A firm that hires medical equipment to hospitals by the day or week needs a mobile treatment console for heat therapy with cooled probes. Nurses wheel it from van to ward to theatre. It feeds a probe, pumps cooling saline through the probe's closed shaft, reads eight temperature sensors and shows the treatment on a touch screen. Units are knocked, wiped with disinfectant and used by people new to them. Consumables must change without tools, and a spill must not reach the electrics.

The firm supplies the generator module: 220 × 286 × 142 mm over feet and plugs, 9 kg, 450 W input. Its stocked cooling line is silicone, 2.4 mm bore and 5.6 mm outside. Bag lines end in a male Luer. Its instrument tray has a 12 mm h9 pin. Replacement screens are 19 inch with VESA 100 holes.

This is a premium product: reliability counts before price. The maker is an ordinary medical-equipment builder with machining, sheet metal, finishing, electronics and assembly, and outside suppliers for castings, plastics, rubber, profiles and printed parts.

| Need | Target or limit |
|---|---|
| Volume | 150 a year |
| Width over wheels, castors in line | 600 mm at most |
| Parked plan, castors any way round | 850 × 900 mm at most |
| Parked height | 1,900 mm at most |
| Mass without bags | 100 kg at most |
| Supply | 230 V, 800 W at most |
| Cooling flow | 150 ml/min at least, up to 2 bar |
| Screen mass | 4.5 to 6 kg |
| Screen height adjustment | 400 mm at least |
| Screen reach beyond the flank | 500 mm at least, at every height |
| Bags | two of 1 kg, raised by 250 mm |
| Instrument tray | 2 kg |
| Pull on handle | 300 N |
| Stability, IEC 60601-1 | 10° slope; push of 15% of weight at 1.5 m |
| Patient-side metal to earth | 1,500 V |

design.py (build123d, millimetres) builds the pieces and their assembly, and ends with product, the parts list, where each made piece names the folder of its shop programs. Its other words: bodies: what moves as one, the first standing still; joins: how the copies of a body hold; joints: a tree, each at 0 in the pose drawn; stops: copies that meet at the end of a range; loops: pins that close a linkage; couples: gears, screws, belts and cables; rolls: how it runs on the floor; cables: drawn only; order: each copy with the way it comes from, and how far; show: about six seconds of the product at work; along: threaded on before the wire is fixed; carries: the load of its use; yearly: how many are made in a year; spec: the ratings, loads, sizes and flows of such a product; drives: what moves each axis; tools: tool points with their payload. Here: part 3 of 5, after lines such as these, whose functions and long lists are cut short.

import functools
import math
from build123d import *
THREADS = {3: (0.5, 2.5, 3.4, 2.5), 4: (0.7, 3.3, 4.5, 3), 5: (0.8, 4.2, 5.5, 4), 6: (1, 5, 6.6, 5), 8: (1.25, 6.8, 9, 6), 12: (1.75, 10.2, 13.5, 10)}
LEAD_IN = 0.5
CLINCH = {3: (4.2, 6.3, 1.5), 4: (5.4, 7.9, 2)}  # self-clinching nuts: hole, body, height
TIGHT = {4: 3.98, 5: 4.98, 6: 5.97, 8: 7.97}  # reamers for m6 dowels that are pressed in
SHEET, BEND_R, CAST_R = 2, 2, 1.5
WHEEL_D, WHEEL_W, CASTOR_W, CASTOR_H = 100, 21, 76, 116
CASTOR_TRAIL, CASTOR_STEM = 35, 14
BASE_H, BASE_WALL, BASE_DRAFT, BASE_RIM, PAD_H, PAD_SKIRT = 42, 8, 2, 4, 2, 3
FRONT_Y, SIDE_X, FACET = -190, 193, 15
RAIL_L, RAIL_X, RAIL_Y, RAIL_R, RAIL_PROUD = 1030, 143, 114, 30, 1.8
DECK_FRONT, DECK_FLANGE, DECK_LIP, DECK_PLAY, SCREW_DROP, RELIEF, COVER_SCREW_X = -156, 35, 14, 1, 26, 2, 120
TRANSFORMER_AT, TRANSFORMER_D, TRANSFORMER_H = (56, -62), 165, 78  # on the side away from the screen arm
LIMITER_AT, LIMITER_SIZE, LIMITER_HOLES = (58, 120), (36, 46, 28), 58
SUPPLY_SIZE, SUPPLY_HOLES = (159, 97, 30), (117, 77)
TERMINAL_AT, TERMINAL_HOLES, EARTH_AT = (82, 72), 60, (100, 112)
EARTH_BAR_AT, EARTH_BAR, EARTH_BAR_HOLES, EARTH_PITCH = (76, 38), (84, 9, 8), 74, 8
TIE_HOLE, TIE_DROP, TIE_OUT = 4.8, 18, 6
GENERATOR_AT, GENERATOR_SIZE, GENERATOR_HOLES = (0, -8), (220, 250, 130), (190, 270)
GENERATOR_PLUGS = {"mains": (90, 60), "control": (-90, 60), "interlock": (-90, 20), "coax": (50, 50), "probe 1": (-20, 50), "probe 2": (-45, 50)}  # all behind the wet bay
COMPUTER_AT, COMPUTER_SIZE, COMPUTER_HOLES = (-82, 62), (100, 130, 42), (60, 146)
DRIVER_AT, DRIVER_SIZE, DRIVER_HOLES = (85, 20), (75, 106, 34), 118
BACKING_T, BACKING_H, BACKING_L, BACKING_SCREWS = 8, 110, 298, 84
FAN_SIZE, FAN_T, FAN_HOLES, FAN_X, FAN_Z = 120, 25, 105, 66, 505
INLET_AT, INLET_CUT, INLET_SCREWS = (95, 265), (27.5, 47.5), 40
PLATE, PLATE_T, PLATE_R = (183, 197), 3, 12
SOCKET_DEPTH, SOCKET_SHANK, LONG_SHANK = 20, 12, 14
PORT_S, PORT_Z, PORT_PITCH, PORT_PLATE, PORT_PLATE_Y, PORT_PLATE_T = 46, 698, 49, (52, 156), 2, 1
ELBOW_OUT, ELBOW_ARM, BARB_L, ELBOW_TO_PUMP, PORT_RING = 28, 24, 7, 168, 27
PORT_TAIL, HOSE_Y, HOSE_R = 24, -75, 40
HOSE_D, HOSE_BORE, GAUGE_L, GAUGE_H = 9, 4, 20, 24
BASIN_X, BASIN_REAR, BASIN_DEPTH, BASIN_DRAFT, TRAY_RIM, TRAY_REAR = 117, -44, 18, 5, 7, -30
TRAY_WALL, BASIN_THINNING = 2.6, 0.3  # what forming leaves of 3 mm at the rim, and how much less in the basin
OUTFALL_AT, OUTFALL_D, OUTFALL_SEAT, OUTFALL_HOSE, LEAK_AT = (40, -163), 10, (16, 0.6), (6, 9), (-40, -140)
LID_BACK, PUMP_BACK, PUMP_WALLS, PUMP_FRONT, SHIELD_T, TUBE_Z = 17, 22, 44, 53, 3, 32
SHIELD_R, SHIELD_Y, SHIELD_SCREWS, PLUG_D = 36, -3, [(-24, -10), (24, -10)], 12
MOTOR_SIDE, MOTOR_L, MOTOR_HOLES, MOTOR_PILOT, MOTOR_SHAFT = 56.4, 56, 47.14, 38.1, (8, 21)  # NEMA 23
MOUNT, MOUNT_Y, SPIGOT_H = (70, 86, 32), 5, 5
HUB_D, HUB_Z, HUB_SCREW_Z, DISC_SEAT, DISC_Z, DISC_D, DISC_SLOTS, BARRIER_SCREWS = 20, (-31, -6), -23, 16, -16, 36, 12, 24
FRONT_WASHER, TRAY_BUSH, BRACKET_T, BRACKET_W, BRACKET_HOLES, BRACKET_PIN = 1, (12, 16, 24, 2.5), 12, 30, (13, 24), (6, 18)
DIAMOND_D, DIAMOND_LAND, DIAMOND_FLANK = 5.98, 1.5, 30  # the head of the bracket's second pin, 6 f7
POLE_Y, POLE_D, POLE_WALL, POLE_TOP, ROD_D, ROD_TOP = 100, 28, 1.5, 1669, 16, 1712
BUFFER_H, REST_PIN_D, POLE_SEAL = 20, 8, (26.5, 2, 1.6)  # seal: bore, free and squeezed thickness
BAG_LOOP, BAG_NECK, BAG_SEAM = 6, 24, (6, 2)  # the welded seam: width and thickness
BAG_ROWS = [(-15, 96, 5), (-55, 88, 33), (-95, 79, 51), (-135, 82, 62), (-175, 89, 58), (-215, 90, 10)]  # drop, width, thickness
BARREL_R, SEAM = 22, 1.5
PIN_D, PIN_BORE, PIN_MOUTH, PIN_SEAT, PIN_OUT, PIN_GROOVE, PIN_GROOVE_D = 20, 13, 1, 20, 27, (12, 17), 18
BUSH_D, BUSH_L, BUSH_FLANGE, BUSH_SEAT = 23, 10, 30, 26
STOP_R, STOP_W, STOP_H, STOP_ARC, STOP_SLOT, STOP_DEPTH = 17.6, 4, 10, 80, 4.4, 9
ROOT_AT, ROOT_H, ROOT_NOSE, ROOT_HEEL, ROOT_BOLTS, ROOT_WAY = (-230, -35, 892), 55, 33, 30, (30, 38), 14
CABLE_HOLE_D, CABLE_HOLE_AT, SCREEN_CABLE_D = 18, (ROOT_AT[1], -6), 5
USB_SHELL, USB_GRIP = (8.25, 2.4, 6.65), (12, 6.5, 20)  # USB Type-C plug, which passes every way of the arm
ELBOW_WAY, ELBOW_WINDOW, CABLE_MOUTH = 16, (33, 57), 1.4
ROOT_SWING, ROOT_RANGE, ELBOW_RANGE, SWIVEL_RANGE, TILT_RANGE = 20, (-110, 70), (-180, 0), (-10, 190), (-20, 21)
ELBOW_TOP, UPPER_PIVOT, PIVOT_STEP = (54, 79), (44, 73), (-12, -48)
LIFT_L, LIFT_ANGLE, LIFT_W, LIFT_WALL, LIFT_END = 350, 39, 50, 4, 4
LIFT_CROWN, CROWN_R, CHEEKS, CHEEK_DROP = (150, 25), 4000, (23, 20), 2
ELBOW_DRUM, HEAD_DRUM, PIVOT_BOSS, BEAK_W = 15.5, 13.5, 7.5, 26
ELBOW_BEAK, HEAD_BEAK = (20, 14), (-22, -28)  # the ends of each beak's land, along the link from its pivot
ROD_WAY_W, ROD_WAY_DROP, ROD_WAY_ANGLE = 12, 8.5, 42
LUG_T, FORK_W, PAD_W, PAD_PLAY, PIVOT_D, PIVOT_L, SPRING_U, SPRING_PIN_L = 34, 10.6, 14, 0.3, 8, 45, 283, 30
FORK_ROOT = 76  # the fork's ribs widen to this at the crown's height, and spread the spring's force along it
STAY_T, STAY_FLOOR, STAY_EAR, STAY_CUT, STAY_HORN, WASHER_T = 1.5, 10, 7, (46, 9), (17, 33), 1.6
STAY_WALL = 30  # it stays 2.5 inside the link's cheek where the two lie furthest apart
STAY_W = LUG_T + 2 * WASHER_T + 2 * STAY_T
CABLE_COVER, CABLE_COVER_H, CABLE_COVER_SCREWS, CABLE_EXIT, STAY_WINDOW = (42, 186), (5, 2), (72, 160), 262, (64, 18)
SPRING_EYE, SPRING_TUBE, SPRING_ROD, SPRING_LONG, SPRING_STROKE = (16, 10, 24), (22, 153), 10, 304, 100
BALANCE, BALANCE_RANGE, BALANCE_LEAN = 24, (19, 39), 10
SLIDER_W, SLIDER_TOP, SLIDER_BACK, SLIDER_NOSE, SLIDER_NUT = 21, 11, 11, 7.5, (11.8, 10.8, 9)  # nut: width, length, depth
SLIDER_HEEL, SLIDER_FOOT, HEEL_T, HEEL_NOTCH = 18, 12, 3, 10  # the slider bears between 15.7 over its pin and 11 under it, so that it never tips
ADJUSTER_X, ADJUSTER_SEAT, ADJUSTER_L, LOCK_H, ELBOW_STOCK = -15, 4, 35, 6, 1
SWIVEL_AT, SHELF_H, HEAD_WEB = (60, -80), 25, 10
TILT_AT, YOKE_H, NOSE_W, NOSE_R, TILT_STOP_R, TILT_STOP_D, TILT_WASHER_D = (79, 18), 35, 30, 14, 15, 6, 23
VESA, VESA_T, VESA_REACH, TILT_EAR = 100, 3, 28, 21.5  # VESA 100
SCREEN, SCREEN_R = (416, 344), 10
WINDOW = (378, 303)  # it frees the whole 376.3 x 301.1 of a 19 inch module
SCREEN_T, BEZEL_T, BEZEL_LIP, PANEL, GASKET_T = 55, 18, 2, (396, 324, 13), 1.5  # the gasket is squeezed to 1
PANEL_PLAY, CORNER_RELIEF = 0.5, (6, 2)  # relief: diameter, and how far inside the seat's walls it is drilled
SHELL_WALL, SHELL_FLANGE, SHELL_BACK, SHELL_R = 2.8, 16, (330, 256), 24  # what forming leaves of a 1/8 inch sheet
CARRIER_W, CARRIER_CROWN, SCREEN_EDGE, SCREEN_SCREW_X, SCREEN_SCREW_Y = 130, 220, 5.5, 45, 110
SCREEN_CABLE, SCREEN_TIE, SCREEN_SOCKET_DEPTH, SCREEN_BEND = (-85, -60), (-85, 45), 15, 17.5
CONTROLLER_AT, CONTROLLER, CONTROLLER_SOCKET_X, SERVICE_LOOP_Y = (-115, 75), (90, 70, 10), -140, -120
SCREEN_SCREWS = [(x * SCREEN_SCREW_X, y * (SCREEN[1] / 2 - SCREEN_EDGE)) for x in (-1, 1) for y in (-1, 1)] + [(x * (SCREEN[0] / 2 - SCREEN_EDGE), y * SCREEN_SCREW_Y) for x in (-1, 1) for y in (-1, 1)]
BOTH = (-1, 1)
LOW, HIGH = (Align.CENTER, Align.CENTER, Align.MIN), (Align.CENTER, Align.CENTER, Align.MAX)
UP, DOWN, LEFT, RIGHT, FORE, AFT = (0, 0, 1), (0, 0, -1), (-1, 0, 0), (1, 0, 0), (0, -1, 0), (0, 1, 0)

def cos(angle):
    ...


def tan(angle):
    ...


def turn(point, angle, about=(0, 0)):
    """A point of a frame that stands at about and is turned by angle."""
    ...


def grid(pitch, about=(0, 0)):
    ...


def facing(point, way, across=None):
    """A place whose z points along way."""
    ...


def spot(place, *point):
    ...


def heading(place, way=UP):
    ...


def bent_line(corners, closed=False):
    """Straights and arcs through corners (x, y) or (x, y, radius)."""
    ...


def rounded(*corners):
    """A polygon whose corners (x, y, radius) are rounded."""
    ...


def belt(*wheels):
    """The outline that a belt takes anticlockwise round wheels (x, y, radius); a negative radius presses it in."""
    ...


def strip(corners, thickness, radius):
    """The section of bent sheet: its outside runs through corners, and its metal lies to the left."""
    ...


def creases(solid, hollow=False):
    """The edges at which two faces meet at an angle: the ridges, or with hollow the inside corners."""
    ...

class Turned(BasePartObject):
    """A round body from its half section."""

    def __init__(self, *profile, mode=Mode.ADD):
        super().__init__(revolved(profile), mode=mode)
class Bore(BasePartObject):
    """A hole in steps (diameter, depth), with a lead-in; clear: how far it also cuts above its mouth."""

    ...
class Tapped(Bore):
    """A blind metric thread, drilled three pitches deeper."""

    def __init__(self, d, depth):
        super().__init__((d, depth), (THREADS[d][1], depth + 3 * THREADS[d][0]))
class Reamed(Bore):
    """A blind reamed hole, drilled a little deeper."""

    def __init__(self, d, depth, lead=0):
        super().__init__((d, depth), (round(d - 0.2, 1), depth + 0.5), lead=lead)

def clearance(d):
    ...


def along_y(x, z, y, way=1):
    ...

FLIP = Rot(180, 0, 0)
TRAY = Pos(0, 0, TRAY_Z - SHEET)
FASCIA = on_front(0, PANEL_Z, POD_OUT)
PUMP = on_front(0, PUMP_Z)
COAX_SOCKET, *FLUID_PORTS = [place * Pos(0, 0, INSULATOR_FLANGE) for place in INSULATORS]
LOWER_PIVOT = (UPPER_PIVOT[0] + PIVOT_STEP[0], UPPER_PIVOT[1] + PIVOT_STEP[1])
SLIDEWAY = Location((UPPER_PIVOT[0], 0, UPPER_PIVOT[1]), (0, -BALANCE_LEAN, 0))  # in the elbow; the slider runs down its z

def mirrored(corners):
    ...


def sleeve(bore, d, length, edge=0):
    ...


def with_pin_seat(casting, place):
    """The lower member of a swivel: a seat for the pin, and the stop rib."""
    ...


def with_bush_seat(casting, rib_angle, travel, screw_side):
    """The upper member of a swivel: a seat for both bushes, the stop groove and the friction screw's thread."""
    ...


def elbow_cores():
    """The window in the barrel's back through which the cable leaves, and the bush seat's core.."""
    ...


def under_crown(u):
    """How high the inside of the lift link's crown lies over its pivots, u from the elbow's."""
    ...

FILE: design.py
def rod_way():
    """The slot in the elbow's beak, where the spring's rod lies when the arm is raised.."""
    low, high = [turn((u, -ROD_WAY_DROP), ROD_WAY_ANGLE, UPPER_PIVOT) for u in (-3, 2 * ELBOW_DRUM)]
    with BuildPart() as way:
        with BuildSketch(Plane.XZ):
            add(rounded(low, (high[0] + 30, low[1]), (high[0] + 30, high[1]), high))
        extrude(amount=ROD_WAY_W / 2, both=True)
    return way.part


def slider_room(stock=0):
    """In front of the face on which the slider bears."""
    face, bottom = stock - SLIDER_BACK, -2 * BALANCE_RANGE[1]
    with BuildPart() as room:
        with BuildSketch(Plane.XZ):
            add(rounded((face, bottom), (LUG_T, bottom), (LUG_T, -PIVOT_BOSS), (-PIVOT_BOSS, -PIVOT_BOSS, PIVOT_BOSS), (-PIVOT_BOSS, 0), (face, 0)))
        extrude(amount=LUG_T, both=True)
    return room.part


def elbow_casting(stock=0):
    land = [(*turn((u, under_crown(u)), -LIFT_ANGLE, UPPER_PIVOT), 0) for u in ELBOW_BEAK]  # the lift link stops here at the bottom
    toe = turn((ELBOW_STOCK - SLIDER_BACK, -BALANCE_RANGE[1] - SLIDER_FOOT), BALANCE_LEAN, UPPER_PIVOT)
    with BuildPart() as elbow:
        with Locations((0, 0, -stock)):
            Cylinder(BARREL_R, ELBOW_TOP[1] + stock, align=LOW)
        with BuildSketch(Plane.XZ):
            Polygon((-BARREL_R - 1, ELBOW_TOP[0]), (10, ELBOW_TOP[1]), (-BARREL_R - 1, ELBOW_TOP[1]), align=None)
        extrude(amount=BARREL_R, both=True, mode=Mode.SUBTRACT)
        with BuildSketch(Plane.XZ):
            add(belt((8, LOWER_PIVOT[1] - 7.5, 0), (*LOWER_PIVOT, 7.5), (*toe, 0), (*UPPER_PIVOT, ELBOW_DRUM), (20, ELBOW_TOP[1] - 1, 0), (12, ELBOW_TOP[1] - 1, 0)))
        extrude(amount=LUG_T / 2, both=True)
        fillet([e for e in creases(elbow.solid(), hollow=True) if e.center().Z < ELBOW_TOP[0]], CAST_R)
        with BuildSketch(Plane.XZ):  # the beak
            add(belt((*UPPER_PIVOT, ELBOW_DRUM - 1), *land))
        extrude(amount=BEAK_W / 2, both=True)
        add([SLIDEWAY * slider_room(stock), rod_way(), *elbow_cores()], mode=Mode.SUBTRACT)
    return elbow.part


def nut_groove():
    """On the slider's face, with x up the slideway; its two ends stop the slider."""
    top, bottom = SLIDER_TOP - BALANCE_RANGE[0], SLIDER_TOP - SLIDER_NUT[1] - BALANCE_RANGE[1]
    with BuildSketch() as groove:
        with Locations(((top + bottom) / 2, 0)):
            RectangleRounded(top - bottom, SLIDER_NUT[0] + 0.2, 5.2)
    return groove.sketch


def make_elbow():
    lock = ADJUSTER_SEAT - 6.1 - LOCK_H  # where the thread of the lock screw begins
    with BuildPart() as elbow:
        add(with_bush_seat(elbow_casting(), ROOT_SWING, ELBOW_RANGE, 1))
        for d, (x, z) in ((PIVOT_D + 2, UPPER_PIVOT), (8, LOWER_PIVOT)):
            with Locations(along_y(x, z, LUG_T / 2)):
                Bore((d, LUG_T), lead=LEAD_IN)
        with BuildSketch(Plane(SLIDEWAY * facing((-SLIDER_BACK, 0, 0), RIGHT, UP))):
            add(nut_groove())
        extrude(amount=-SLIDER_NUT[2] - 0.5, mode=Mode.SUBTRACT)
        with Locations(SLIDEWAY * Pos(ADJUSTER_X, 0, -lock)):  # the balance screw's head lies between a seat and its lock screw
            Bore((12, LOCK_H + 2.8), (THREADS[12][1], ADJUSTER_SEAT - lock), (6.1, ADJUSTER_SEAT + ADJUSTER_L + 0.5 - lock))
            Cylinder(6.5, LUG_T, align=LOW, mode=Mode.SUBTRACT)
    return elbow.part


def make_spring_slider():
    """A fork for the spring's eye, with a nut on its back and a heel above it."""
    (width, length, depth), heel = SLIDER_NUT, HEEL_T - SLIDER_BACK
    with BuildPart() as slider:
        with BuildSketch(Plane.XZ):
            add(rounded((-SLIDER_BACK, -SLIDER_FOOT), (SLIDER_NOSE, -SLIDER_FOOT), (SLIDER_NOSE, SLIDER_TOP), (heel, SLIDER_TOP, SLIDER_HEEL - SLIDER_TOP), (heel, SLIDER_HEEL), (-SLIDER_BACK, SLIDER_HEEL)))
        extrude(amount=SLIDER_W / 2, both=True)
        with BuildSketch(Plane.YZ.offset(-SLIDER_BACK)):  # the heel passes the screw's head
            with Locations((0, SLIDER_TOP + 1 + HEEL_NOTCH)):
                SlotOverall(2 * HEEL_NOTCH, HEEL_NOTCH, rotation=90)
        extrude(amount=SLIDER_BACK, mode=Mode.SUBTRACT)
        with BuildSketch(Plane.YZ.offset(-SLIDER_BACK)):
            with Locations((0, SLIDER_TOP - length / 2)):
                RectangleRounded(width, length, 5.3)
        extrude(amount=-depth)
        with Locations((-SPRING_EYE[0] / 2 - 0.5, 0, 0)):
            Box(2 * SLIDER_W, FORK_W, 2 * SLIDER_W, align=(Align.MIN, Align.CENTER, Align.CENTER), mode=Mode.SUBTRACT)
        with Locations((ADJUSTER_X, 0, SLIDER_TOP)):
            Bore((6, length))
        with Locations(along_y(0, 0, SLIDER_W / 2)):
            Bore((TIGHT[PIVOT_D], SLIDER_W), lead=LEAD_IN)
    return slider.part


def crowned(inset, start, end):
    """The lift link's back: a section with round shoulders, swept along a shallow arch."""
    half, top, centre = LIFT_W / 2 - inset, LIFT_CROWN[1] - inset, (LIFT_CROWN[0], 0, LIFT_CROWN[1] - CROWN_R)
    arch = Axis(centre, AFT)
    with BuildPart() as body:
        section = Plane.YZ.offset(LIFT_CROWN[0]) * rounded((-half, -50), (half, -50), (half, top, 11 - inset), (-half, top, 11 - inset))
        revolve(section.rotate(arch, -4), arch, 8)
        with Locations(((start + end) / 2, 0, 0)):
            Box(end - start, 2 * LIFT_W, 90, mode=Mode.INTERSECT)
    return body.part


def lift_room():
    """The inside of the lift link, less the pads of its two pivots and the fork for the spring's upper eye.."""
    with BuildPart() as room:
        add(crowned(LIFT_WALL, -LIFT_END, LIFT_L + LIFT_END))
        for side in BOTH:
            with BuildSketch(Plane.XZ.offset(side * (LUG_T / 2 + PAD_PLAY))):
                with Locations((0, PAD_W), (LIFT_L, PAD_W)):
                    SlotCenterToCenter(2 * PAD_W, PAD_W, rotation=90)
            extrude(amount=side * LIFT_WALL * 2, mode=Mode.SUBTRACT)
        fillet([e for e in creases(room.solid()) if 1 - LIFT_END < e.center().X < LIFT_L + LIFT_END - 1 and e.center().Z > -2 * PAD_W], 1)
        for side in BOTH:
            with BuildSketch(Plane.XZ.offset(side * FORK_W / 2)):
                add(belt((SPRING_U, 0, SPRING_EYE[0] / 2), (SPRING_U + FORK_ROOT / 2, LIFT_CROWN[1], 0), (SPRING_U - FORK_ROOT / 2, LIFT_CROWN[1], 0)))
            extrude(amount=side * (SPRING_PIN_L - FORK_W) / 2, mode=Mode.SUBTRACT)
        fillet([e for e in creases(room.solid()) if abs(e.center().X - SPRING_U) < FORK_ROOT / 2 and e.center().Z > 0], CAST_R)
    return room.part

def lift_casting():
    with BuildPart() as ends:
        with BuildSketch(Plane.XZ):
            for u, way in ((0, -1), (LIFT_L, 1)):
                with Locations((u + way * (LIFT_END + 20), 0)):
                    Rectangle(40, 90)
        extrude(amount=LIFT_W / 2 - LIFT_WALL, both=True)
        for side in BOTH:
            with BuildSketch(Plane.XZ.offset(side * (LUG_T / 2 + PAD_PLAY))):
                with Locations((0, 0), (LIFT_L, 0)):
                    Circle(PAD_W / 2)
            extrude(amount=side * LIFT_WALL * 2, mode=Mode.SUBTRACT)
    with BuildPart() as link:
        add(crowned(0, -40, LIFT_L + 40))
        with BuildSketch(Plane.XZ):
            add(belt((0, -CHEEK_DROP, CHEEKS[0]), (LIFT_L, -CHEEK_DROP, CHEEKS[1]), (LIFT_L + 4, 30, 0), (20, 40, 0)))
        extrude(amount=LIFT_W, both=True, mode=Mode.INTERSECT)
        add(lift_room(), mode=Mode.SUBTRACT)
        add(ends.part, mode=Mode.SUBTRACT)
    return link.part


def make_lift_link():
    with BuildPart() as link:
        add(lift_casting())
        with Locations(*[along_y(u, 0, LIFT_W / 2) for u in (0, LIFT_L)]):  # blind, so that the front cheek stays smooth; the pins are drawn by their threads
            Reamed(TIGHT[PIVOT_D], (LIFT_W + PIVOT_L) / 2, LEAD_IN)
        with Locations(along_y(SPRING_U, 0, LIFT_W / 2)):
            Bore((PIVOT_D + 1, LIFT_WALL + 1), (TIGHT[PIVOT_D], (LIFT_W + SPRING_PIN_L) / 2 + 1))
    return link.part


def make_lift_stay():
    """The lower side of the parallelogram. Its walls never leave the link, so that no finger gets between the two."""
    half, tangent, start, end = STAY_W / 2, 2 * STAY_T - STAY_FLOOR, STAY_CUT[0], LIFT_L - STAY_CUT[1]
    pad, scoop = turn((-PIVOT_STEP[0], -PIVOT_STEP[1]), -LIFT_ANGLE), PAD_W / 2 + 1  # where the link's pad lies when the arm is raised
    with BuildPart() as stay:
        with BuildSketch(Plane.YZ.offset(start)):
            add(strip([(-half, tangent + 1), (-half, -STAY_FLOOR), (half, -STAY_FLOOR), (half, tangent + 1)], STAY_T, STAY_T))
        extrude(amount=end - start)
        for side in BOTH:
            with BuildSketch(Plane.XZ.offset(side * half)):
                add(belt((0, 0.5, STAY_EAR), (start, 0.5 - STAY_EAR, 0), (start, tangent + 0.2, 0), (end, tangent + 0.2, 0), (end, 0.5 - STAY_EAR, 0), (LIFT_L, 0.5, STAY_EAR),
                         (LIFT_L - 4, STAY_WALL - 4, 4), (pad[0] + scoop + 4.5, STAY_WALL - 4, 4), (*pad, -scoop), (*STAY_HORN, 2)))
                with Locations((0, 0), (LIFT_L, 0)):
                    Circle(3.05, mode=Mode.SUBTRACT)
            extrude(amount=-side * STAY_T)
        with BuildSketch(Plane.XY.offset(-STAY_FLOOR)):  # windows through which the cable is threaded and leaves
            with Locations((sum(CABLE_COVER_SCREWS) / 2, 0), (CABLE_EXIT, 0)):
                SlotOverall(*STAY_WINDOW)
            with Locations(*[(u, 0) for u in CABLE_COVER_SCREWS]):
                Circle(CLINCH[3][0] / 2)
        extrude(amount=STAY_T, mode=Mode.SUBTRACT)
    return stay.part


def make_cable_cover():
    """It closes the threading window, and its nose leads the cable in over the stay's edge."""
    (start, end), (deep, thin), edge = CABLE_COVER, CABLE_COVER_H, STAY_CUT[0] - 0.4
    with BuildPart() as cover:
        with BuildSketch(Plane.XZ):
            add(rounded((edge, 0), (edge, STAY_T + 0.3), (start, STAY_T + 0.3, 2), (start, -2, 2), (start + 14, -deep, 8), (start + 40, -deep, 60), (end, -thin), (end, 0)))
        extrude(amount=STAY_W / 2 - 2, both=True)
        with Locations(*[Pos(u, 0, -1.5) * FLIP for u in CABLE_COVER_SCREWS]):
            Bore((clearance(3), 1.5))
            Cylinder(3.5, deep, align=LOW, mode=Mode.SUBTRACT)
    return cover.part


def head_core():
    with BuildPart() as seat:
        with Locations((SWIVEL_AT[0], 0, SWIVEL_AT[1] + 1 - PIN_SEAT)):
            Cylinder(PIN_D / 2 - 1.5, 160, align=LOW)
    return seat.part


def head_casting(stock=0):
    (x, z), (px, pz) = SWIVEL_AT, PIVOT_STEP
    land = [(*turn((u, under_crown(LIFT_L + u)), LIFT_ANGLE), 0) for u in HEAD_BEAK]  # the lift link stops here at the top
    with BuildPart() as head:
        with BuildSketch(Plane.XZ):
            add(belt((px, pz, 7.5), (px - 2, pz - 22, -12), (24, z - SHELF_H + 12, 12), (x - 8, z - SHELF_H, 0), (x - 8, z - 3, 0), (x - 20, z + 7, -10), (0, 0, HEAD_DRUM)))
        extrude(amount=LUG_T / 2, both=True)
        with BuildSketch(Plane.XZ):  # the beak
            add(belt((0, 0, HEAD_DRUM - 1), *land))
        extrude(amount=BEAK_W / 2, both=True)
        with Locations((x, 0, z)):
            Cylinder(BARREL_R, SHELF_H, align=HIGH)
            if stock:  # the stop rib is milled from this boss
                Cylinder(BARREL_R - 1, STOP_H + stock, align=LOW)
        add(head_core(), mode=Mode.SUBTRACT)
        for side in BOTH:  # a hollow on each side leaves a web
            with BuildSketch(Plane.XZ.offset(side * HEAD_WEB / 2)):
                add(belt((9, -22, 4), (9, -60, 4), (18, -62, 4)))
            extrude(amount=side * LUG_T, mode=Mode.SUBTRACT)
        fillet([e for e in head.edges() if abs(abs(e.center().Y) - HEAD_WEB / 2) < 0.01 and e.center().X < BARREL_R + 1], CAST_R)
    return head.part


def make_arm_head():
    with BuildPart() as head:
        add(with_pin_seat(head_casting(), Pos(SWIVEL_AT[0], 0, SWIVEL_AT[1])))
        with Locations(facing((SWIVEL_AT[0], 0, SWIVEL_AT[1] - SHELF_H), DOWN)):  # the cable enters the pin from below
            Bore((PIN_BORE, SHELF_H), lead=CABLE_MOUTH)
        for d, (x, z) in ((PIVOT_D + 2, (0, 0)), (8, PIVOT_STEP)):
            with Locations(along_y(x, z, LUG_T / 2)):
                Bore((d, LUG_T), lead=LEAD_IN)
    return head.part


def yoke_core():
    with BuildPart() as seat:
        with Locations((0, 0, BUSH_SEAT + 2)):
            Cylinder(BUSH_D / 2 - 1.5, 60, align=HIGH)
    return seat.part


def yoke_casting(stock=0):
    with BuildPart() as yoke:
        Turned((0, -stock), (BARREL_R, -stock), (BARREL_R, YOKE_H, CAST_R), (0, YOKE_H))
        with BuildSketch(Plane.XZ):
            with Locations((TILT_AT[0] / 2 + 5, TILT_AT[1])):
                SlotCenterToCenter(TILT_AT[0] - 10, 2 * NOSE_R - 0.5)
        extrude(amount=NOSE_W / 2, both=True)
        fillet(creases(yoke.solid(), hollow=True), CAST_R)
        add(yoke_core(), mode=Mode.SUBTRACT)
    return yoke.part


def make_yoke():
    with BuildPart() as yoke:
        add(with_bush_seat(yoke_casting(), 90, SWIVEL_RANGE, 1))
        with Locations((0, 0, YOKE_H)):  # the cable leaves on the swivel's axis
            Bore((PIN_BORE, YOKE_H), lead=CABLE_MOUTH)
        for d, x in ((8.1, TILT_AT[0]), (TIGHT[TILT_STOP_D], TILT_AT[0] - TILT_STOP_R)):
            with Locations(along_y(x, TILT_AT[1], NOSE_W / 2)):
                Bore((d, NOSE_W))
    return yoke.part


def make_screen_plate():
    """VESA 100, with two ears folded back about the tilt axis, x.."""
    half, spare = NOSE_W / 2 + WASHER_T + VESA_T, math.degrees(0.2 / TILT_STOP_R)
    waist, arm = half - 2 * VESA_T - RELIEF, TILT_EAR + 4
    with BuildPart() as plate:
        with BuildSketch(Plane.XY.offset(VESA_REACH)):
            quarter = [(waist, arm), (half + 8, arm, 4), (VESA / 2 + 8, VESA / 2 - 4, 6), (VESA / 2 + 8, VESA / 2 + 8, 7), (VESA / 2 - 4, VESA / 2 + 8, 6), (12, VESA / 2 - 10, 20)]
            right = [(x, -y, *r) for x, y, *r in quarter[::-1]] + quarter
            add(rounded(*right, *mirrored(right)))
            with GridLocations(VESA, VESA, 2, 2):
                Circle(clearance(4) / 2, mode=Mode.SUBTRACT)
        extrude(amount=-VESA_T)
        with BuildSketch(Plane.XZ):
            add(strip([(half, 0), (half, VESA_REACH), (-half, VESA_REACH), (-half, 0)], VESA_T, VESA_T))
        extrude(amount=TILT_EAR, both=True)
        for side in BOTH:
            with BuildSketch(Plane.YZ.offset(side * half)):
                Circle(TILT_EAR)
            extrude(amount=-side * VESA_T)
        with BuildSketch(Plane.YZ):
            Circle(4.1)
            SlotArc(Edge.make_circle(TILT_STOP_R, start_angle=270 - TILT_RANGE[1] + spare, end_angle=270 - TILT_RANGE[0] - spare), TILT_STOP_D + 0.4)
        extrude(amount=half, both=True, mode=Mode.SUBTRACT)
    return plate.part


# ---------------------------------------------------------------- screen

BEZEL_BACK = SCREEN_T - BEZEL_T


def corner_reliefs():
    return grid([s + 2 * (PANEL_PLAY - CORNER_RELIEF[1]) for s in PANEL[:2]])


def make_bezel():
    with BuildPart() as bezel:
        with BuildSketch(Plane.XY.offset(BEZEL_BACK)):
            RectangleRounded(*SCREEN, SCREEN_R)
            RectangleRounded(*WINDOW, 3.5, mode=Mode.SUBTRACT)
        extrude(amount=BEZEL_T)
        with BuildSketch(Plane.XY.offset(BEZEL_BACK)):  # the panel's seat
            Rectangle(PANEL[0] + 2 * PANEL_PLAY, PANEL[1] + 2 * PANEL_PLAY)
            with Locations(*corner_reliefs()):
                Circle(CORNER_RELIEF[0] / 2)
        extrude(amount=BEZEL_T - BEZEL_LIP, mode=Mode.SUBTRACT)
        with BuildSketch(Plane.XY.offset(BEZEL_BACK)):  # the carrier's feet lie here
            RectangleRounded(CARRIER_W + 12, SCREEN[1] - 2, 5.5)
        extrude(amount=SHEET, mode=Mode.SUBTRACT)
        with Locations(*[Pos(x, y, BEZEL_BACK) * FLIP for x, y in SCREEN_SCREWS]):
            Tapped(3, 10)
    return bezel.part


def make_panel_gasket():
    with BuildPart() as gasket:
        with BuildSketch():
            RectangleRounded(*PANEL[:2], 5.5)
            RectangleRounded(WINDOW[0] + 2, WINDOW[1] + 2, 4.5, mode=Mode.SUBTRACT)
        extrude(amount=-GASKET_T)
    return gasket.part


def shell_body(wall=0):
    """The outside of the rear shell's dome, or with wall its inside. It is as thick on its slopes as on its back."""
    rise, mouth = BEZEL_BACK - SHELL_WALL, [s - 2 * SHELL_FLANGE for s in SCREEN]
    slope = math.degrees(math.atan((mouth[0] - SHELL_BACK[0]) / 2 / rise))
    inset = wall / cos(slope) - (wall + 5) * tan(slope)
    with BuildPart() as body:
        with BuildSketch(Plane.XY.offset(rise + wall + 5)):
            RectangleRounded(mouth[0] - 2 * inset, mouth[1] - 2 * inset, SHELL_R + 14 - inset)
        extrude(amount=-rise - 5, taper=slope)
        fillet(body.edges().group_by(Axis.Z)[0], 8 - wall)
    return body.part


def shell_skin(wall=0, flange=SCREEN, under=10):
    """The dome on a slab, blended into it."""
    level = BEZEL_BACK - SHELL_WALL + wall
    with BuildPart() as skin:
        add(shell_body(wall))
        with Locations((0, 0, level)):
            Box(*flange, under, align=LOW)
        fillet(skin.faces().filter_by(Plane.XY).sort_by(lambda f: abs(f.center().Z - level))[0].inner_wires()[0].edges(), 2 + wall)
    return skin.part


def make_rear_shell():
    with BuildPart() as shell:
        add(shell_skin())
        add(shell_skin(SHELL_WALL, [s + 10 for s in SCREEN]), mode=Mode.SUBTRACT)
        with BuildSketch():
            RectangleRounded(*SCREEN, SCREEN_R)
            for d, places in ((clearance(3), SCREEN_SCREWS), (clearance(4), grid((VESA, VESA))), (16.2, [SCREEN_CABLE]), (TIE_HOLE, [SCREEN_TIE])):
                with Locations(*places):
                    Circle(d / 2, mode=Mode.SUBTRACT)
        extrude(amount=SCREEN_T, mode=Mode.INTERSECT)
    return shell.part


def make_screen_carrier():
    """It takes the VESA screws to the bezel, and its feet clamp the panel.."""
    foot, crown, level = SCREEN[1] / 2 - 1.5, CARRIER_CROWN / 2, BEZEL_BACK + SHEET
    with BuildPart() as carrier:
        with BuildSketch(Plane.YZ):
            add(strip([(-foot, BEZEL_BACK), (-crown, BEZEL_BACK), (-crown, SHELL_WALL), (crown, SHELL_WALL), (crown, BEZEL_BACK), (foot, BEZEL_BACK)], SHEET, BEND_R))
        extrude(amount=CARRIER_W / 2, both=True)
        for d, places in ((clearance(3), SCREEN_SCREWS[:4]), (CLINCH[4][0], grid((VESA, VESA)))):
            with Locations(*[(x, y, level) for x, y in places]):
                Bore((d, level))
    return carrier.part


# ---------------------------------------------------------------- bought: fasteners and bearings

def screw(d, length, head):
    """head: corners (r, z) from the shank up."""
    top = head[-1][1]
    with BuildPart() as piece:
        Turned((0, -length), (0.4 * d, -length), (d / 2, 0.1 * d - length), *head, (0, top))
        with BuildSketch(Plane.XY.offset(top)):
            RegularPolygon(THREADS[d][3] / 2 * (1 if top >= d else 0.8), 6, major_radius=False)
        extrude(amount=-0.4 * d, mode=Mode.SUBTRACT)
    return piece.part


@functools.cache
def cap_screw(d, length):  # ISO 4762
    r = {3: 5.5, 4: 7, 5: 8.5, 6: 10, 8: 13}[d] / 2
    return screw(d, length, [(d / 2, 0), (r, 0), (r, 0.9 * d), (r - 0.1 * d, d)])


@functools.cache
def button_screw(d, length):  # ISO 7380
    r, h = {3: 5.7, 4: 7.6, 5: 9.5, 6: 10.5}[d] / 2, 0.55 * d
    return screw(d, length, [(d / 2, 0), (r, 0), (r, 0.15 * h), (0.8 * r, 0.6 * h), (0.52 * r, h)])


@functools.cache
def sunk_screw(d, length):  # ISO 10642
    return screw(d, length, [(d / 2, -0.61 * d), (1.11 * d, 0)])


@functools.cache
def tapping_screw(d, length):
    with BuildPart() as piece:
        Turned((0, -length), (d / 2, 0.8 * d - length), (d / 2, 0), (0.95 * d, 0), (0.95 * d, 0.45 * d), (0.6 * d, 0.8 * d), (0, 0.8 * d))
        with Locations((0, 0, 0.8 * d)):
            for angle in (0, 90):
                Box(d, 0.2 * d, 0.8 * d, rotation=(0, 0, angle), mode=Mode.SUBTRACT)
    return piece.part


@functools.cache
def set_screw(d, length, tip=0.6):
    """Its tip lies on z = 0."""
    with BuildPart() as piece:
        Turned((0, 0), (tip * d / 2, 0), (tip * d / 2, 0.1 * d), (d / 2, 0.3 * d), (d / 2, length), (0, length))
        with BuildSketch(Plane.XY.offset(length)):
            RegularPolygon(d / 4, 6, major_radius=False)
        extrude(amount=-0.4 * d, mode=Mode.SUBTRACT)
    return piece.part


@functools.cache
def plain_set_screw(d, length):  # ISO 4026
    with BuildPart() as piece:
        add(Pos(0, 0, -length) * set_screw(d, length, 0.75))
    return piece.part


@functools.cache
def nut(d, flats, height, collar=0):
    with BuildPart() as piece:
        with BuildSketch():
            RegularPolygon(flats / 2, 6, major_radius=False)
        extrude(amount=height)
        if collar:
            Cylinder(0.45 * flats, height + collar, align=LOW)
        Cylinder(d / 2, height + collar, align=LOW, mode=Mode.SUBTRACT)
    return piece.part


def make_flange_nut():  # M4; the teeth under its flange are left out
    with BuildPart() as piece:
        add(nut(4, 7, 4.6))
        Turned((2, 0), (5, 0), (5, 0.8), (3.4, 1.5), (2, 1.5))
    return piece.part


@functools.cache
def dowel(d, length):  # ISO 2338
    with BuildPart() as piece:
        Turned((0, 0), (d / 2 - 0.3, 0), (d / 2, 0.3), (d / 2, length - 0.3), (d / 2 - 0.3, length), (0, length))
    return piece.part


@functools.cache
def pull_dowel(d, length):  # ISO 8735; its M5 thread opens toward +z
    with BuildPart() as piece:
        add(dowel(d, length))
        with Locations((0, 0, length)):
            Tapped(5, 8)
    return piece.part


@functools.cache
def disc_spring(bore, d, thickness, cone):  # DIN 2093, as fitted
    with BuildPart() as piece:
        Turned((d / 2, 0), (d / 2, thickness), (bore / 2, thickness + cone), (bore / 2, cone))
    return piece.part


def make_lock_screw():
    """The key for the balance screw passes through it.."""
    with BuildPart() as piece:
        Turned((0, 0), (5.2, 0), (6, 0.8), (6, LOCK_H), (0, LOCK_H))
        with BuildSketch():
            RegularPolygon(3, 6, major_radius=False)
        extrude(amount=LOCK_H, mode=Mode.SUBTRACT)
    return piece.part


@functools.cache
def clinch_nut(d):
    hole, body, height = CLINCH[d]
    with BuildPart() as piece:
        Turned((d / 2, -0.9), (hole / 2, -0.9), (hole / 2, 0), (body / 2, 0), (body / 2, height), (d / 2, height))
    return piece.part


@functools.cache
def shoulder_screw():  # ISO 7379, 6 x 40, M5
    with BuildPart() as piece:
        Turned((0, -49.5), (2, -49.5), (2.5, -49), (2.5, -40), (2.99, -40), (2.99, 0), (5, 0), (5, 4), (4.5, 4.5), (0, 4.5))
        with BuildSketch(Plane.XY.offset(4.5)):
            RegularPolygon(1.5, 6, major_radius=False)
        extrude(amount=-2.4, mode=Mode.SUBTRACT)
    return piece.part


def make_diamond_pin():
    """Its head bears on two lands across x, so that the holes' distance along x may stray by 0.09 each way."""
    (d, length), r = BRACKET_PIN, DIAMOND_D / 2
    head, tip = length - BRACKET_T, math.sqrt(r ** 2 - (DIAMOND_LAND / 2) ** 2) + DIAMOND_LAND / 2 / tan(DIAMOND_FLANK)
    with BuildPart() as pin:
        Turned((0, 0), (r - LEAD_IN, 0), (r, LEAD_IN), (r, head), (d / 2, head), (d / 2, length - LEAD_IN), (d / 2 - LEAD_IN, length), (0, length))
        with BuildSketch():
            Circle(d)
            Polygon((tip * tan(DIAMOND_FLANK), 0), (0, tip), (-tip * tan(DIAMOND_FLANK), 0), (0, -tip), mode=Mode.SUBTRACT)
        extrude(amount=head, mode=Mode.SUBTRACT)
    return pin.part


def make_spring_pin():  # ISO 8752
    with BuildPart() as pin:
        add(sleeve(REST_PIN_D - 3, REST_PIN_D, POLE_D, 0.5))
        Box(0.5, REST_PIN_D, POLE_D, align=(Align.CENTER, Align.MAX, Align.MIN), mode=Mode.SUBTRACT)
    return pin.part


def make_pole_buffer():
    r = POLE_D / 2 - POLE_WALL + 0.25
    with BuildPart() as buffer:
        Turned((0, 0), (r - 1, 0), (r, 1), (r, 7), (9, 8), (7, BUFFER_H, 2), (0, BUFFER_H))
    return buffer.part


@functools.cache
def cable_tie(wall):
    """Its barb snaps through the sheet; the strap is drawn round the thickest cable."""
    r = TIE_HOLE / 2
    with BuildPart() as tie:
        Turned((0, -7), (1.4, -7), (r + 0.4, -wall - 0.1), (r - 0.05, -wall - 0.1), (r - 0.05, 0), (4, 0), (4, 2.4), (0, 2.4))
        Box(1.6, 2 * TIE_HOLE, 7, align=HIGH, mode=Mode.SUBTRACT)
        with BuildSketch(Plane.XZ):
            with Locations((0, TIE_OUT)):
                Circle(4.2)
                Circle(3.2, mode=Mode.SUBTRACT)
        extrude(amount=1.8, both=True)
    return tie.part


def make_edge_grommet():
    length, width = STAY_WINDOW
    with BuildPart() as grommet:
        for z, t, grow in ((-1, 1, 4), (0, STAY_T, 0), (STAY_T, 1, 1.4)):
            with BuildSketch(Plane.XY.offset(z)):
                SlotOverall(length + grow, width + grow)
                SlotOverall(length - 3, width - 3, mode=Mode.SUBTRACT)
            extrude(amount=t)
    return grommet.part


def make_hose_clamp():
    r = HOSE_D / 2
    with BuildPart() as clamp:
        Cylinder(r + 0.3, 5, align=LOW)
        with Locations((0, r + 0.5, 0)):
            Box(4, 3, 5, align=LOW)
        Cylinder(r - 0.2, 5, align=LOW, mode=Mode.SUBTRACT)
    return clamp.part


def make_earth_bar():
    with BuildPart() as bar:
        Box(*EARTH_BAR, align=LOW)
        with Locations((0, 0, EARTH_BAR[2])):
            with GridLocations(EARTH_BAR_HOLES, 0, 2, 1):
                Bore((clearance(4), EARTH_BAR[2]))
            with GridLocations(EARTH_PITCH, 0, 8, 1):
                Bore((4, 1))
    return bar.part


def make_thrust_bush():
    with BuildPart() as bush:
        Turned((PIN_D / 2, 0), (BUSH_FLANGE / 2, 0), (BUSH_FLANGE / 2, SEAM), (BUSH_D / 2, SEAM), (BUSH_D / 2, SEAM + BUSH_L - 0.6), (BUSH_D / 2 - 0.2, SEAM + BUSH_L), (PIN_D / 2, SEAM + BUSH_L))
    return bush.part


def make_thumb_screw():
    with BuildPart() as piece:
        Turned((0, 0), (1.5, 0), (2, 0.5), (2, 10), (5, 10), (5, 16), (10, 16), (10, 21, 1), (0, 21))
        with Locations((0, 0, 16)):
            with PolarLocations(10.3, 16):
                Cylinder(0.9, 5, align=LOW, mode=Mode.SUBTRACT)
    return piece.part


def make_bearing_plug():
    with BuildPart() as plug:
        Turned((0, 0.5 - SHIELD_T), (PLUG_D / 2 - 0.2, 0.5 - SHIELD_T), (PLUG_D / 2 + 0.25, 1 - SHIELD_T), (PLUG_D / 2 + 0.25, 0), (PLUG_D / 2 + 1, 0), (PLUG_D / 2 + 1, 1, 0.8), (0, 1))
    return plug.part


# ---------------------------------------------------------------- bought: castor

CASTOR_AXLE = (CASTOR_TRAIL, WHEEL_D / 2 - CASTOR_H)
CASTOR_GAP = CASTOR_W - 2 * WHEEL_W


def make_castor_stem():
    with BuildPart() as stem:
        Turned((0, CASTOR_STEM), (5, CASTOR_STEM), (6, CASTOR_STEM - 1), (6, -36), (0, -36))
        with BuildSketch():
            RegularPolygon(9.5, 6, major_radius=False)
        extrude(amount=-4)
    return stem.part


def make_castor_body():
    with BuildPart() as body:
        with BuildSketch(Plane.XZ):
            add(belt((*CASTOR_AXLE, WHEEL_D / 2 - 6), (0, -22, 0), (-12, -30, 4)))
        extrude(amount=CASTOR_GAP / 2 - 0.5, both=True)
        Turned((0, -4.2), (21, -4.2, 2), (21, -17), (CASTOR_GAP / 2 - 1, -21), (CASTOR_GAP / 2 - 1, -44, 4), (0, -44))
        with Locations(along_y(*CASTOR_AXLE, 0)):  # axle and thread guards
            out = CASTOR_W / 2
            Turned((0, -out - 2), (34, -out - 1), (38, -out + 1), (38, -out + 2.5), (8, -out + 2.5), (8, out - 2.5), (38, out - 2.5), (38, out - 1), (34, out + 1), (0, out + 2))
        for side in BOTH:
            with Locations(along_y(*CASTOR_AXLE, side * (CASTOR_GAP / 2 - 0.3), side)):
                Turned((WHEEL_D / 2 - 10, 0), (WHEEL_D / 2 + 1, 0), (WHEEL_D / 2 + 1, WHEEL_W), (WHEEL_D / 2 - 10, WHEEL_W), mode=Mode.SUBTRACT)
        Bore((12.2, 36.2))
        add(make_castor_pedal(), mode=Mode.SUBTRACT)
    return body.part


def make_castor_pedal():
    x, z = CASTOR_AXLE
    with BuildPart() as pedal:
        with BuildSketch(Plane.XZ):
            add(rounded((x + 36, z + 12), (x + 36, z - 20), (x + 46, z - 24, 2), (x + 50, z - 4, 3), (x + 66, z + 1, 2), (x + 66, z + 8, 2), (x + 48, z + 12)))
        extrude(amount=CASTOR_GAP / 2 - 1, both=True)
    return pedal.part


def make_castor_wheel():
    with BuildPart() as wheel:
        Turned((8.1, 0), (WHEEL_D / 2, 0, 3), (WHEEL_D / 2, WHEEL_W, 5), (38.5, WHEEL_W), (38.5, WHEEL_W - 2.8), (8.1, WHEEL_W - 2.8))
    return wheel.part


# ---------------------------------------------------------------- bought: electrics and fittings

def make_transformer():
    r = TRANSFORMER_D / 2
    with BuildPart() as piece:
        Turned((4, 0), (r, 0, 16), (r, TRANSFORMER_H, 16), (45, TRANSFORMER_H), (30, TRANSFORMER_H - 8), (4, TRANSFORMER_H - 8))
        Turned((0, 24), (4, 24), (4, TRANSFORMER_H - 8), (0, TRANSFORMER_H - 8))
    return piece.part


def make_power_supply():
    length, width, height = SUPPLY_SIZE
    with BuildPart() as supply:
        with Locations((-8.5, 0)):
            Box(length - 17, width, height, align=LOW)
        Box(length, width, 1.5, align=LOW)
        with Locations((length / 2 - 9.5, -12)):
            Box(15, 68, 17, align=LOW)
            with GridLocations(0, 9.5, 1, 8):
                Box(15, 1.5, 25, align=LOW)
        with Locations((-8.5, 0, height)):
            with GridLocations(12, 0, 10, 1):
                Box(4, width - 24, 2, mode=Mode.SUBTRACT)
        with Locations(*[Pos(x, y) * FLIP for x, y in grid(SUPPLY_HOLES)]):
            Bore((3, 2.5))
    return supply.part


def make_terminal_block():
    with BuildPart() as block:
        Box(TERMINAL_HOLES + 12, 22, 4, align=LOW)
        Box(TERMINAL_HOLES - 12, 22, 18, align=LOW)
        with Locations((0, 0, 18)):
            with GridLocations(11, 11, 4, 2):
                Bore((6, 4))
        with Locations((0, 0, 4)):
            with GridLocations(TERMINAL_HOLES, 0, 2, 1):
                Bore((clearance(4), 4))
    return block.part


def make_inrush_limiter():
    with BuildPart() as limiter:
        Box(*LIMITER_SIZE, align=LOW)
        Box(LIMITER_SIZE[0], LIMITER_HOLES + 10, 3, align=LOW)
        with Locations((0, 0, LIMITER_SIZE[2])):  # live and neutral, in and out
            with GridLocations(16, 28, 2, 2):
                Bore((6, 4))
        with Locations((0, 0, 3)):
            with GridLocations(0, LIMITER_HOLES, 1, 2):
                Bore((clearance(4), 3))
    return limiter.part


def make_generator():
    width, depth, height = GENERATOR_SIZE
    with BuildPart() as module:
        Box(width, depth, height, align=LOW)
        with Locations((0, depth / 2, height / 2)):  # heat sink
            with GridLocations(12, 0, 17, 1):
                Box(8, 60, height, mode=Mode.SUBTRACT)
        Box(width, GENERATOR_HOLES[1] + 16, 3, align=LOW)
        with Locations(*[(x, y, height) for x, y in GENERATOR_PLUGS.values()]):
            Cylinder(8, 12, align=LOW)
        with Locations(*[(x, y, 3) for x, y in grid(GENERATOR_HOLES)]):
            Bore((clearance(5), 3))
    return module.part


def make_computer():
    width, depth, height = COMPUTER_SIZE
    with BuildPart() as computer:
        Box(width, depth, height, align=LOW)
        Box(width - 10, COMPUTER_HOLES[1] + 12, 2, align=LOW)
        with Locations((0, 20, height)):
            with GridLocations(9, 0, 10, 1):
                Box(5, depth - 40, 12, mode=Mode.SUBTRACT)
        with Locations((0, -depth / 2 + 14, height)):  # sockets for power, screen and control board
            with GridLocations(28, 0, 3, 1):
                Box(16, 10, 6, align=LOW)
        with BuildSketch(Plane.XY.offset(height + 6)):  # USB Type-C, for the screen
            with Locations((-28, -depth / 2 + 14)):
                SlotOverall(*USB_SHELL[:2])
        extrude(amount=-USB_SHELL[2], mode=Mode.SUBTRACT)
        with Locations(*[(x, y, 2) for x, y in grid(COMPUTER_HOLES)]):
            Bore((clearance(4), 2))
    return computer.part


def make_stepper_driver():
    width, depth, height = DRIVER_SIZE
    with BuildPart() as driver:
        with Locations((6, 0)):
            Box(width - 12, depth, height, align=LOW)
        Box(width, DRIVER_HOLES + 12, 3, align=LOW)
        with Locations((6 - width / 2, 0)):  # plugs for signals, supply and motor
            with GridLocations(0, 32, 1, 3):
                Box(12, 26, 18, align=LOW)
        with Locations((0, 0, 3)):
            with GridLocations(0, DRIVER_HOLES, 1, 2):
                Bore((clearance(4), 3))
    return driver.part


def make_fan():
    with BuildPart() as fan:
        with BuildSketch():
            RectangleRounded(FAN_SIZE, FAN_SIZE, 6)
            Circle(FAN_SIZE / 2 - 2.2, mode=Mode.SUBTRACT)
            with GridLocations(FAN_HOLES, FAN_HOLES, 2, 2):
                Circle(2.15, mode=Mode.SUBTRACT)
            Circle(21)
        extrude(amount=FAN_T)
        for angle in (0, 90):
            Box(FAN_SIZE - 2, 4, 3, rotation=(0, 0, angle), align=LOW)
        with PolarLocations(36, 7):
            with Locations((0, 0, 14)):
                Box(38, 26, 1.5, rotation=(38, 0, 0))
    return fan.part


def make_mains_inlet():
    with BuildPart() as inlet:
        with BuildSketch():
            RectangleRounded(31, 51.5, 2)
            SlotOverall(INLET_SCREWS + 10, 10)
        extrude(amount=3)
        with Locations(*[(s * INLET_SCREWS / 2, 0, 3) for s in BOTH]):
            Bore((clearance(3), 3), lead=1.65)
        with BuildSketch():
            RectangleRounded(INLET_CUT[0] - 0.4, INLET_CUT[1] - 0.4, 2.3)
        extrude(amount=-24)
        with BuildSketch(Plane.XY.offset(3)):
            with Locations((0, -13.5)):
                Polygon((-12.3, -8.3), (12.3, -8.3), (12.3, 3.3), (7.3, 8.3), (-7.3, 8.3), (-12.3, 3.3), align=None)
        extrude(amount=-16.5, mode=Mode.SUBTRACT)
        with Locations((-7, -15.5, -32), (7, -15.5, -32), (0, -11.5, -32)):  # pins and their tabs
            Box(2, 4, 33, align=LOW)
        with Locations((0, 14, 3), (0, 0.3, 0)):  # rocker and fuse drawer
            Box(19, 8, 4, align=LOW)
    return inlet.part


def make_bonding_pin():  # DIN 42801
    with BuildPart() as pin:
        Turned((0, -14), (3, -14), (3, 0), (8, 0), (8, 3), (3, 3), (3, 17, 2), (0, 17))
    return pin.part


def make_ring_terminal():
    with BuildPart() as tag:
        with BuildSketch():
            add(belt((0, 0, 4.25), (10, 0, 2)))
            Circle(2.15, mode=Mode.SUBTRACT)
        extrude(amount=0.8)
        with Locations(facing((7.8, 0, 2.5), RIGHT)):
            Cylinder(2.45, 10.5, align=LOW)
    return tag.part


@functools.cache
def panel_socket(flange, thread, bore, shank=SOCKET_SHANK, insert=0):
    """An insert that is wider than the patient's plugs keeps them out of a socket that isn't theirs."""
    with BuildPart() as socket:
        Turned((0, -SOCKET_DEPTH), (thread / 2 - 2, -SOCKET_DEPTH), (thread / 2 - 2, -shank), (thread / 2, -shank), (thread / 2, 0), (flange / 2, 0), (flange / 2, 1.5), (flange / 2 - 1, 2.5), (bore / 2, 2.5), (bore / 2, -6), (0, -6))
        if insert:
            Cylinder(insert / 2, 6, align=HIGH)
        with Locations((0, bore / 2, -6)):  # key
            Box(1.6, 1.6, 7, align=LOW)
    return socket.part


def make_start_button():
    with BuildPart() as button:
        Turned((0, -30), (10, -30), (10, -16), (11, -16), (11, 0), (12.5, 0), (12.5, 1.4), (11.7, 2.2), (8.6, 2.2), (8.6, -3.5), (0, -3.5))
    return button.part


def make_start_cap():
    with BuildPart() as cap:
        Turned((0, -0.5), (8.5, -0.5), (8.5, 2.5, 0.5), (0, 2.5))
    return cap.part


def make_stop_button():
    with BuildPart() as body:
        Turned((0, -28), (7, -28), (7, -10), (8, -10), (8, 0), (10, 0), (10, 5, 1.2), (6.7, 5), (6.7, -4), (0, -4))
        with Locations((0, 0, -28)):  # two pairs of tabs
            with GridLocations(6, 7, 2, 2):
                Box(2.8, 0.5, 6, align=HIGH)
    return body.part


def make_stop_head():
    with BuildPart() as head:
        Turned((0, 0), (6.55, 0), (6.55, 13), (14, 13, 1.5), (14, 27, 7), (0, 27))
    return head.part


def make_fluid_port():
    with BuildPart() as port:
        Turned((1.2, -PORT_TAIL), (1.9, -PORT_TAIL), (2.2, 4 - PORT_TAIL), (2.2, -LONG_SHANK), (8, -LONG_SHANK), (8, 0), (10.5, 0), (10.5, 4, 1), (7, 4), (7, 14, 1), (3, 14), (3, 6), (1.2, 6))
    return port.part


def make_port_elbow():
    with BuildPart() as elbow:
        Turned((0, 6), (3, 6), (3, 14), (4.5, 14), (4.5, ELBOW_OUT + 5, 2), (0, ELBOW_OUT + 5))
        with Locations(facing((0, 0, ELBOW_OUT), RIGHT)):
            Turned((0, 0), (4, 0), (4, ELBOW_ARM), (1.5, ELBOW_ARM), (1.5, ELBOW_ARM + BARB_L), (0, ELBOW_ARM + BARB_L))
            Cylinder(1, ELBOW_ARM + BARB_L, align=LOW, mode=Mode.SUBTRACT)
        Cylinder(1.2, ELBOW_OUT + 1.5, align=LOW, mode=Mode.SUBTRACT)
    return elbow.part


def make_pump_barb():
    with BuildPart() as barb:
        Turned((1.5, -8), (3, -8), (3, 0), (4, 0), (4, 14), (3, 15), (4.2, 17), (3, 23), (1.5, 23))
        with BuildSketch():
            RegularPolygon(5.5, 6, major_radius=False)
            Circle(3, mode=Mode.SUBTRACT)
        extrude(amount=9)
    return barb.part


def make_tube_coupling():
    """A female Luer, ISO 80369-7, for the line from the bag."""
    with BuildPart() as coupling:
        Turned((1, -BARB_L), (1.5, -BARB_L), (1.5, 0), (4.5, 0), (4.5, 1.5), (3.2, 1.5), (3.2, 8), (3.9, 8), (3.9, 9), (2.15, 9), (1.9, 1), (1, 1))
    return coupling.part


def make_pressure_sensor():
    half, tip = GAUGE_L / 2, GAUGE_L / 2 + BARB_L + 1
    with BuildPart() as sensor:
        with Locations((0, 0, -8)):
            Box(GAUGE_L, 16, GAUGE_H + 8, align=LOW)
        with Locations(facing((0, 0, 0), RIGHT)):
            Turned((0, -tip), (1.9, -tip), (2.2, 4 - tip), (2.2, -half), (2.2, tip - 4), (1.9, tip), (0, tip))
            Cylinder(1.2, 2 * tip, mode=Mode.SUBTRACT)
    return sensor.part


def make_leak_sensor():
    with BuildPart() as sensor:
        Turned((0, 0), (12, 0), (12, 3), (9, 3), (9, 11, 2), (0, 11))
    return sensor.part


def make_outfall():
    """Its flange lies on the tray's floor.."""
    r, barb = OUTFALL_D / 2, OUTFALL_HOSE[0] / 2
    with BuildPart() as outfall:
        Turned((2, 1), (8, 1), (8, 0), (r, 0), (r, -9), (barb + 0.3, -9), (barb + 0.3, -17), (barb - 0.3, -21), (2, -21))
    return outfall.part


def make_pump_motor():
    with BuildPart() as motor:
        Box(MOTOR_SIDE, MOTOR_SIDE, MOTOR_L, align=HIGH)
        chamfer(motor.edges().filter_by(Axis.Z), 4)
        with BuildSketch(Plane.XY.offset(-5)):
            with GridLocations(MOTOR_SIDE, MOTOR_SIDE, 2, 2):
                RectangleRounded(19, 19, 4.8)
        extrude(amount=-MOTOR_L, mode=Mode.SUBTRACT)
        Cylinder(MOTOR_PILOT / 2, 1.6, align=LOW)
        with GridLocations(MOTOR_HOLES, MOTOR_HOLES, 2, 2):
            Bore((5.1, 5))
        with Locations((0, 0, 1.6)):
            Bore((MOTOR_SHAFT[0] + 0.1, 21.6))
    return motor.part

def make_motor_shaft():
    d, length = MOTOR_SHAFT
    with BuildPart() as shaft:
        Turned((0, -19.9), (d / 2, -19.9), (d / 2, length - 0.5), (d / 2 - 0.5, length), (0, length))
        with Locations((0, d - 0.5, length)):
            Box(d, d, 15, align=HIGH, mode=Mode.SUBTRACT)
    return shaft.part


def make_light_barrier():
    """Its fork reaches over the speed disc's slots.."""
    reach = MOUNT[0] / 2 - DISC_D / 2 + 6
    with BuildPart() as barrier:
        with BuildSketch():
            SlotCenterToCenter(BARRIER_SCREWS, 12)
            with GridLocations(BARRIER_SCREWS, 0, 2, 1):
                Circle(clearance(3) / 2, mode=Mode.SUBTRACT)
        extrude(amount=2.5)
        Box(6, 11, reach, align=HIGH)
        Box(10, 8, 8, align=LOW)
        with Locations((0, 0, -reach)):
            Box(6, 3.5, 9, align=LOW, mode=Mode.SUBTRACT)
    return barrier.part


def spring_eye():
    d, t, end = SPRING_EYE
    with BuildPart() as eye:
        with BuildSketch():
            add(belt((0, 0, d / 2), (end - 1, -5, 0), (end - 1, 5, 0)))
            Circle(PIVOT_D / 2 + 0.05, mode=Mode.SUBTRACT)
        extrude(amount=t / 2, both=True)
    return eye.part


def make_spring_tube():
    (d, length), end = SPRING_TUBE, SPRING_EYE[2] - 1
    with BuildPart() as tube:
        add(spring_eye())
        with Locations(facing((end, 0, 0), RIGHT)):
            Turned((0, 0), (d / 2, 0, 2), (d / 2, length, 2), (SPRING_ROD / 2 + 0.1, length), (SPRING_ROD / 2 + 0.1, 4), (0, 4))
    return tube.part


def make_spring_rod():
    end = SPRING_EYE[2] - 1
    with BuildPart() as rod:
        add(spring_eye())
        with Locations(facing((end, 0, 0), RIGHT)):
            Cylinder(SPRING_ROD / 2, SPRING_LONG - SPRING_STROKE - 2 * end - 4, align=LOW)
    return rod.part


def controller_socket():
    return along_y(CONTROLLER_SOCKET_X, -CONTROLLER[2] / 2, CONTROLLER_AT[1] - CONTROLLER[1] / 2, -1)


def make_touch_panel():
    with BuildPart() as panel:
        with BuildSketch():
            RectangleRounded(*PANEL[:2], 1)
        extrude(amount=PANEL[2])
        with Locations(CONTROLLER_AT):  # controller with a USB Type-C socket in its lower edge
            Box(*CONTROLLER, align=HIGH)
        with BuildSketch(Plane(controller_socket())):
            SlotOverall(*USB_SHELL[:2])
        extrude(amount=-USB_SHELL[2], mode=Mode.SUBTRACT)
    return panel.part


def make_screen_socket():  # USB Type-C
    with BuildPart() as socket:
        Turned((0, -SCREEN_SOCKET_DEPTH), (6, -SCREEN_SOCKET_DEPTH), (6, -12), (8, -12), (8, 0), (10, 0), (10, 1.5), (9, 2.5), (0, 2.5))
        with BuildSketch(Plane.XY.offset(2.5)):
            SlotOverall(*USB_SHELL[:2])
        extrude(amount=-USB_SHELL[2], mode=Mode.SUBTRACT)
    return socket.part


def make_screen_plug():
    with BuildPart() as plug:
        with BuildSketch():
            SlotOverall(*USB_GRIP[:2])
        extrude(amount=USB_GRIP[2])
        with BuildSketch():
            SlotOverall(*USB_SHELL[:2])
        extrude(amount=-USB_SHELL[2])
    return plug.part


def make_cord_grip():
    bore, seat = SCREEN_CABLE_D / 2, CABLE_HOLE_D / 2 + 0.3
    with BuildPart() as grip:
        Turned((bore, 1 - BACKING_T), (seat - 1, 1 - BACKING_T), (seat, 2 - BACKING_T), (seat, 0), (seat + 2, 0), (seat + 2, 3, 1), (bore + 2, 3), (bore + 1, 12), (bore, 12))
    return grip.part


@functools.cache
def weld_stud(d, length):  # ISO 13918
    with BuildPart() as stud:
        Turned((0, 0), (d / 2 + 0.75, 0), (d / 2 + 0.75, 1), (d / 2, 1), (d / 2, length), (0, length))
    return stud.part


def hose(whole):
    """From a right-hand port round the motor's back: to the port on the left, or half way, to the pressure sensor.."""
    tail = spot(FLUID_PORTS[-1], 0, 0, BARB_L - PORT_TAIL)
    right = [(tail.X, tail.Y), (tail.X - (HOSE_Y - tail.Y) * tan(FACET), HOSE_Y, HOSE_R)]
    with BuildPart() as piece:
        with BuildSketch(Plane(right[0], z_dir=-heading(FLUID_PORTS[-1]))):
            Circle(HOSE_D / 2)
            Circle(HOSE_BORE / 2, mode=Mode.SUBTRACT)
        sweep(path=bent_line(right + (mirrored(right) if whole else [(GAUGE_L / 2 + 1, HOSE_Y)])))
    return piece.part


def make_return_hose():
    return hose(True)


def make_feed_hose():
    return hose(False)


def make_saline_bag():
    """Two sheets, welded flat round the rim. It hangs by its loop, whose middle is the origin."""
    top, (seam, seam_t) = 0.5 - BAG_LOOP, BAG_SEAM
    edge = [(width / 2, top + drop) for drop, width, _ in BAG_ROWS]
    with BuildPart() as bag:
        for drop, width, thickness in BAG_ROWS:
            with BuildSketch(Plane.XY.offset(min(max(top + drop, edge[-1][1] + seam), edge[0][1] - seam))):
                Ellipse(width / 2 - seam, thickness / 2)
        loft()
        with BuildSketch(Plane.XZ) as rim:
            with BuildLine():
                Spline(*edge)
                Spline(*[(-x, z) for x, z in edge])
                Polyline(edge[0], (BAG_NECK / 2, top), (-BAG_NECK / 2, top), (-edge[0][0], edge[0][1]))
                Line(edge[-1], (-edge[-1][0], edge[-1][1]))
            make_face()
            fillet(rim.vertices(), seam)
        extrude(amount=seam_t / 2, both=True)
        with Locations(facing((0, 0, 0), RIGHT)):
            Torus(BAG_LOOP, 1)
        with Locations(*[(s * 12, 0, edge[-1][1] + seam + 3) for s in BOTH]):  # ports
            Cylinder(3.5, 22 + seam, align=HIGH)
    return bag.part


# ---------------------------------------------------------------- where the copies sit

def at(place, points, z=0, turned=Rot()):
    return [place * Pos(x, y, z) * turned for x, y in points]


def across(place, points, y, way=1):
    """On pivots that run along a link's y."""
    return [place * along_y(x, z, y, way) for x, z in points]


POLE, PLATE_BACK = Pos(0, POLE_Y), FASCIA * Pos(0, 0, -PLATE_T)
BACKING = facing((-RAIL_X, 0, ROOT_AT[2] - ROOT_H / 2), RIGHT, AFT)
CORD_GRIP = BACKING * Pos(*CABLE_HOLE_AT, BACKING_T)
BARRIER = PUMP * facing((MOUNT[0] / 2, 0, DISC_Z + 0.5), RIGHT, AFT)
GUARD, TRAY_FLOOR = TRAY * Pos(0, 0, TRAY_WALL), TRAY * Pos(0, 0, TRAY_WALL - BASIN_DEPTH)
OUTFALL, LEAK_SENSOR, GAUGE = TRAY_FLOOR * Pos(OUTFALL_AT), TRAY_FLOOR * Pos(LEAK_AT), Pos(0, HOSE_Y, PORT_Z - PORT_PITCH)
DRAIN_END = CASTOR_H + BASE_H / 2
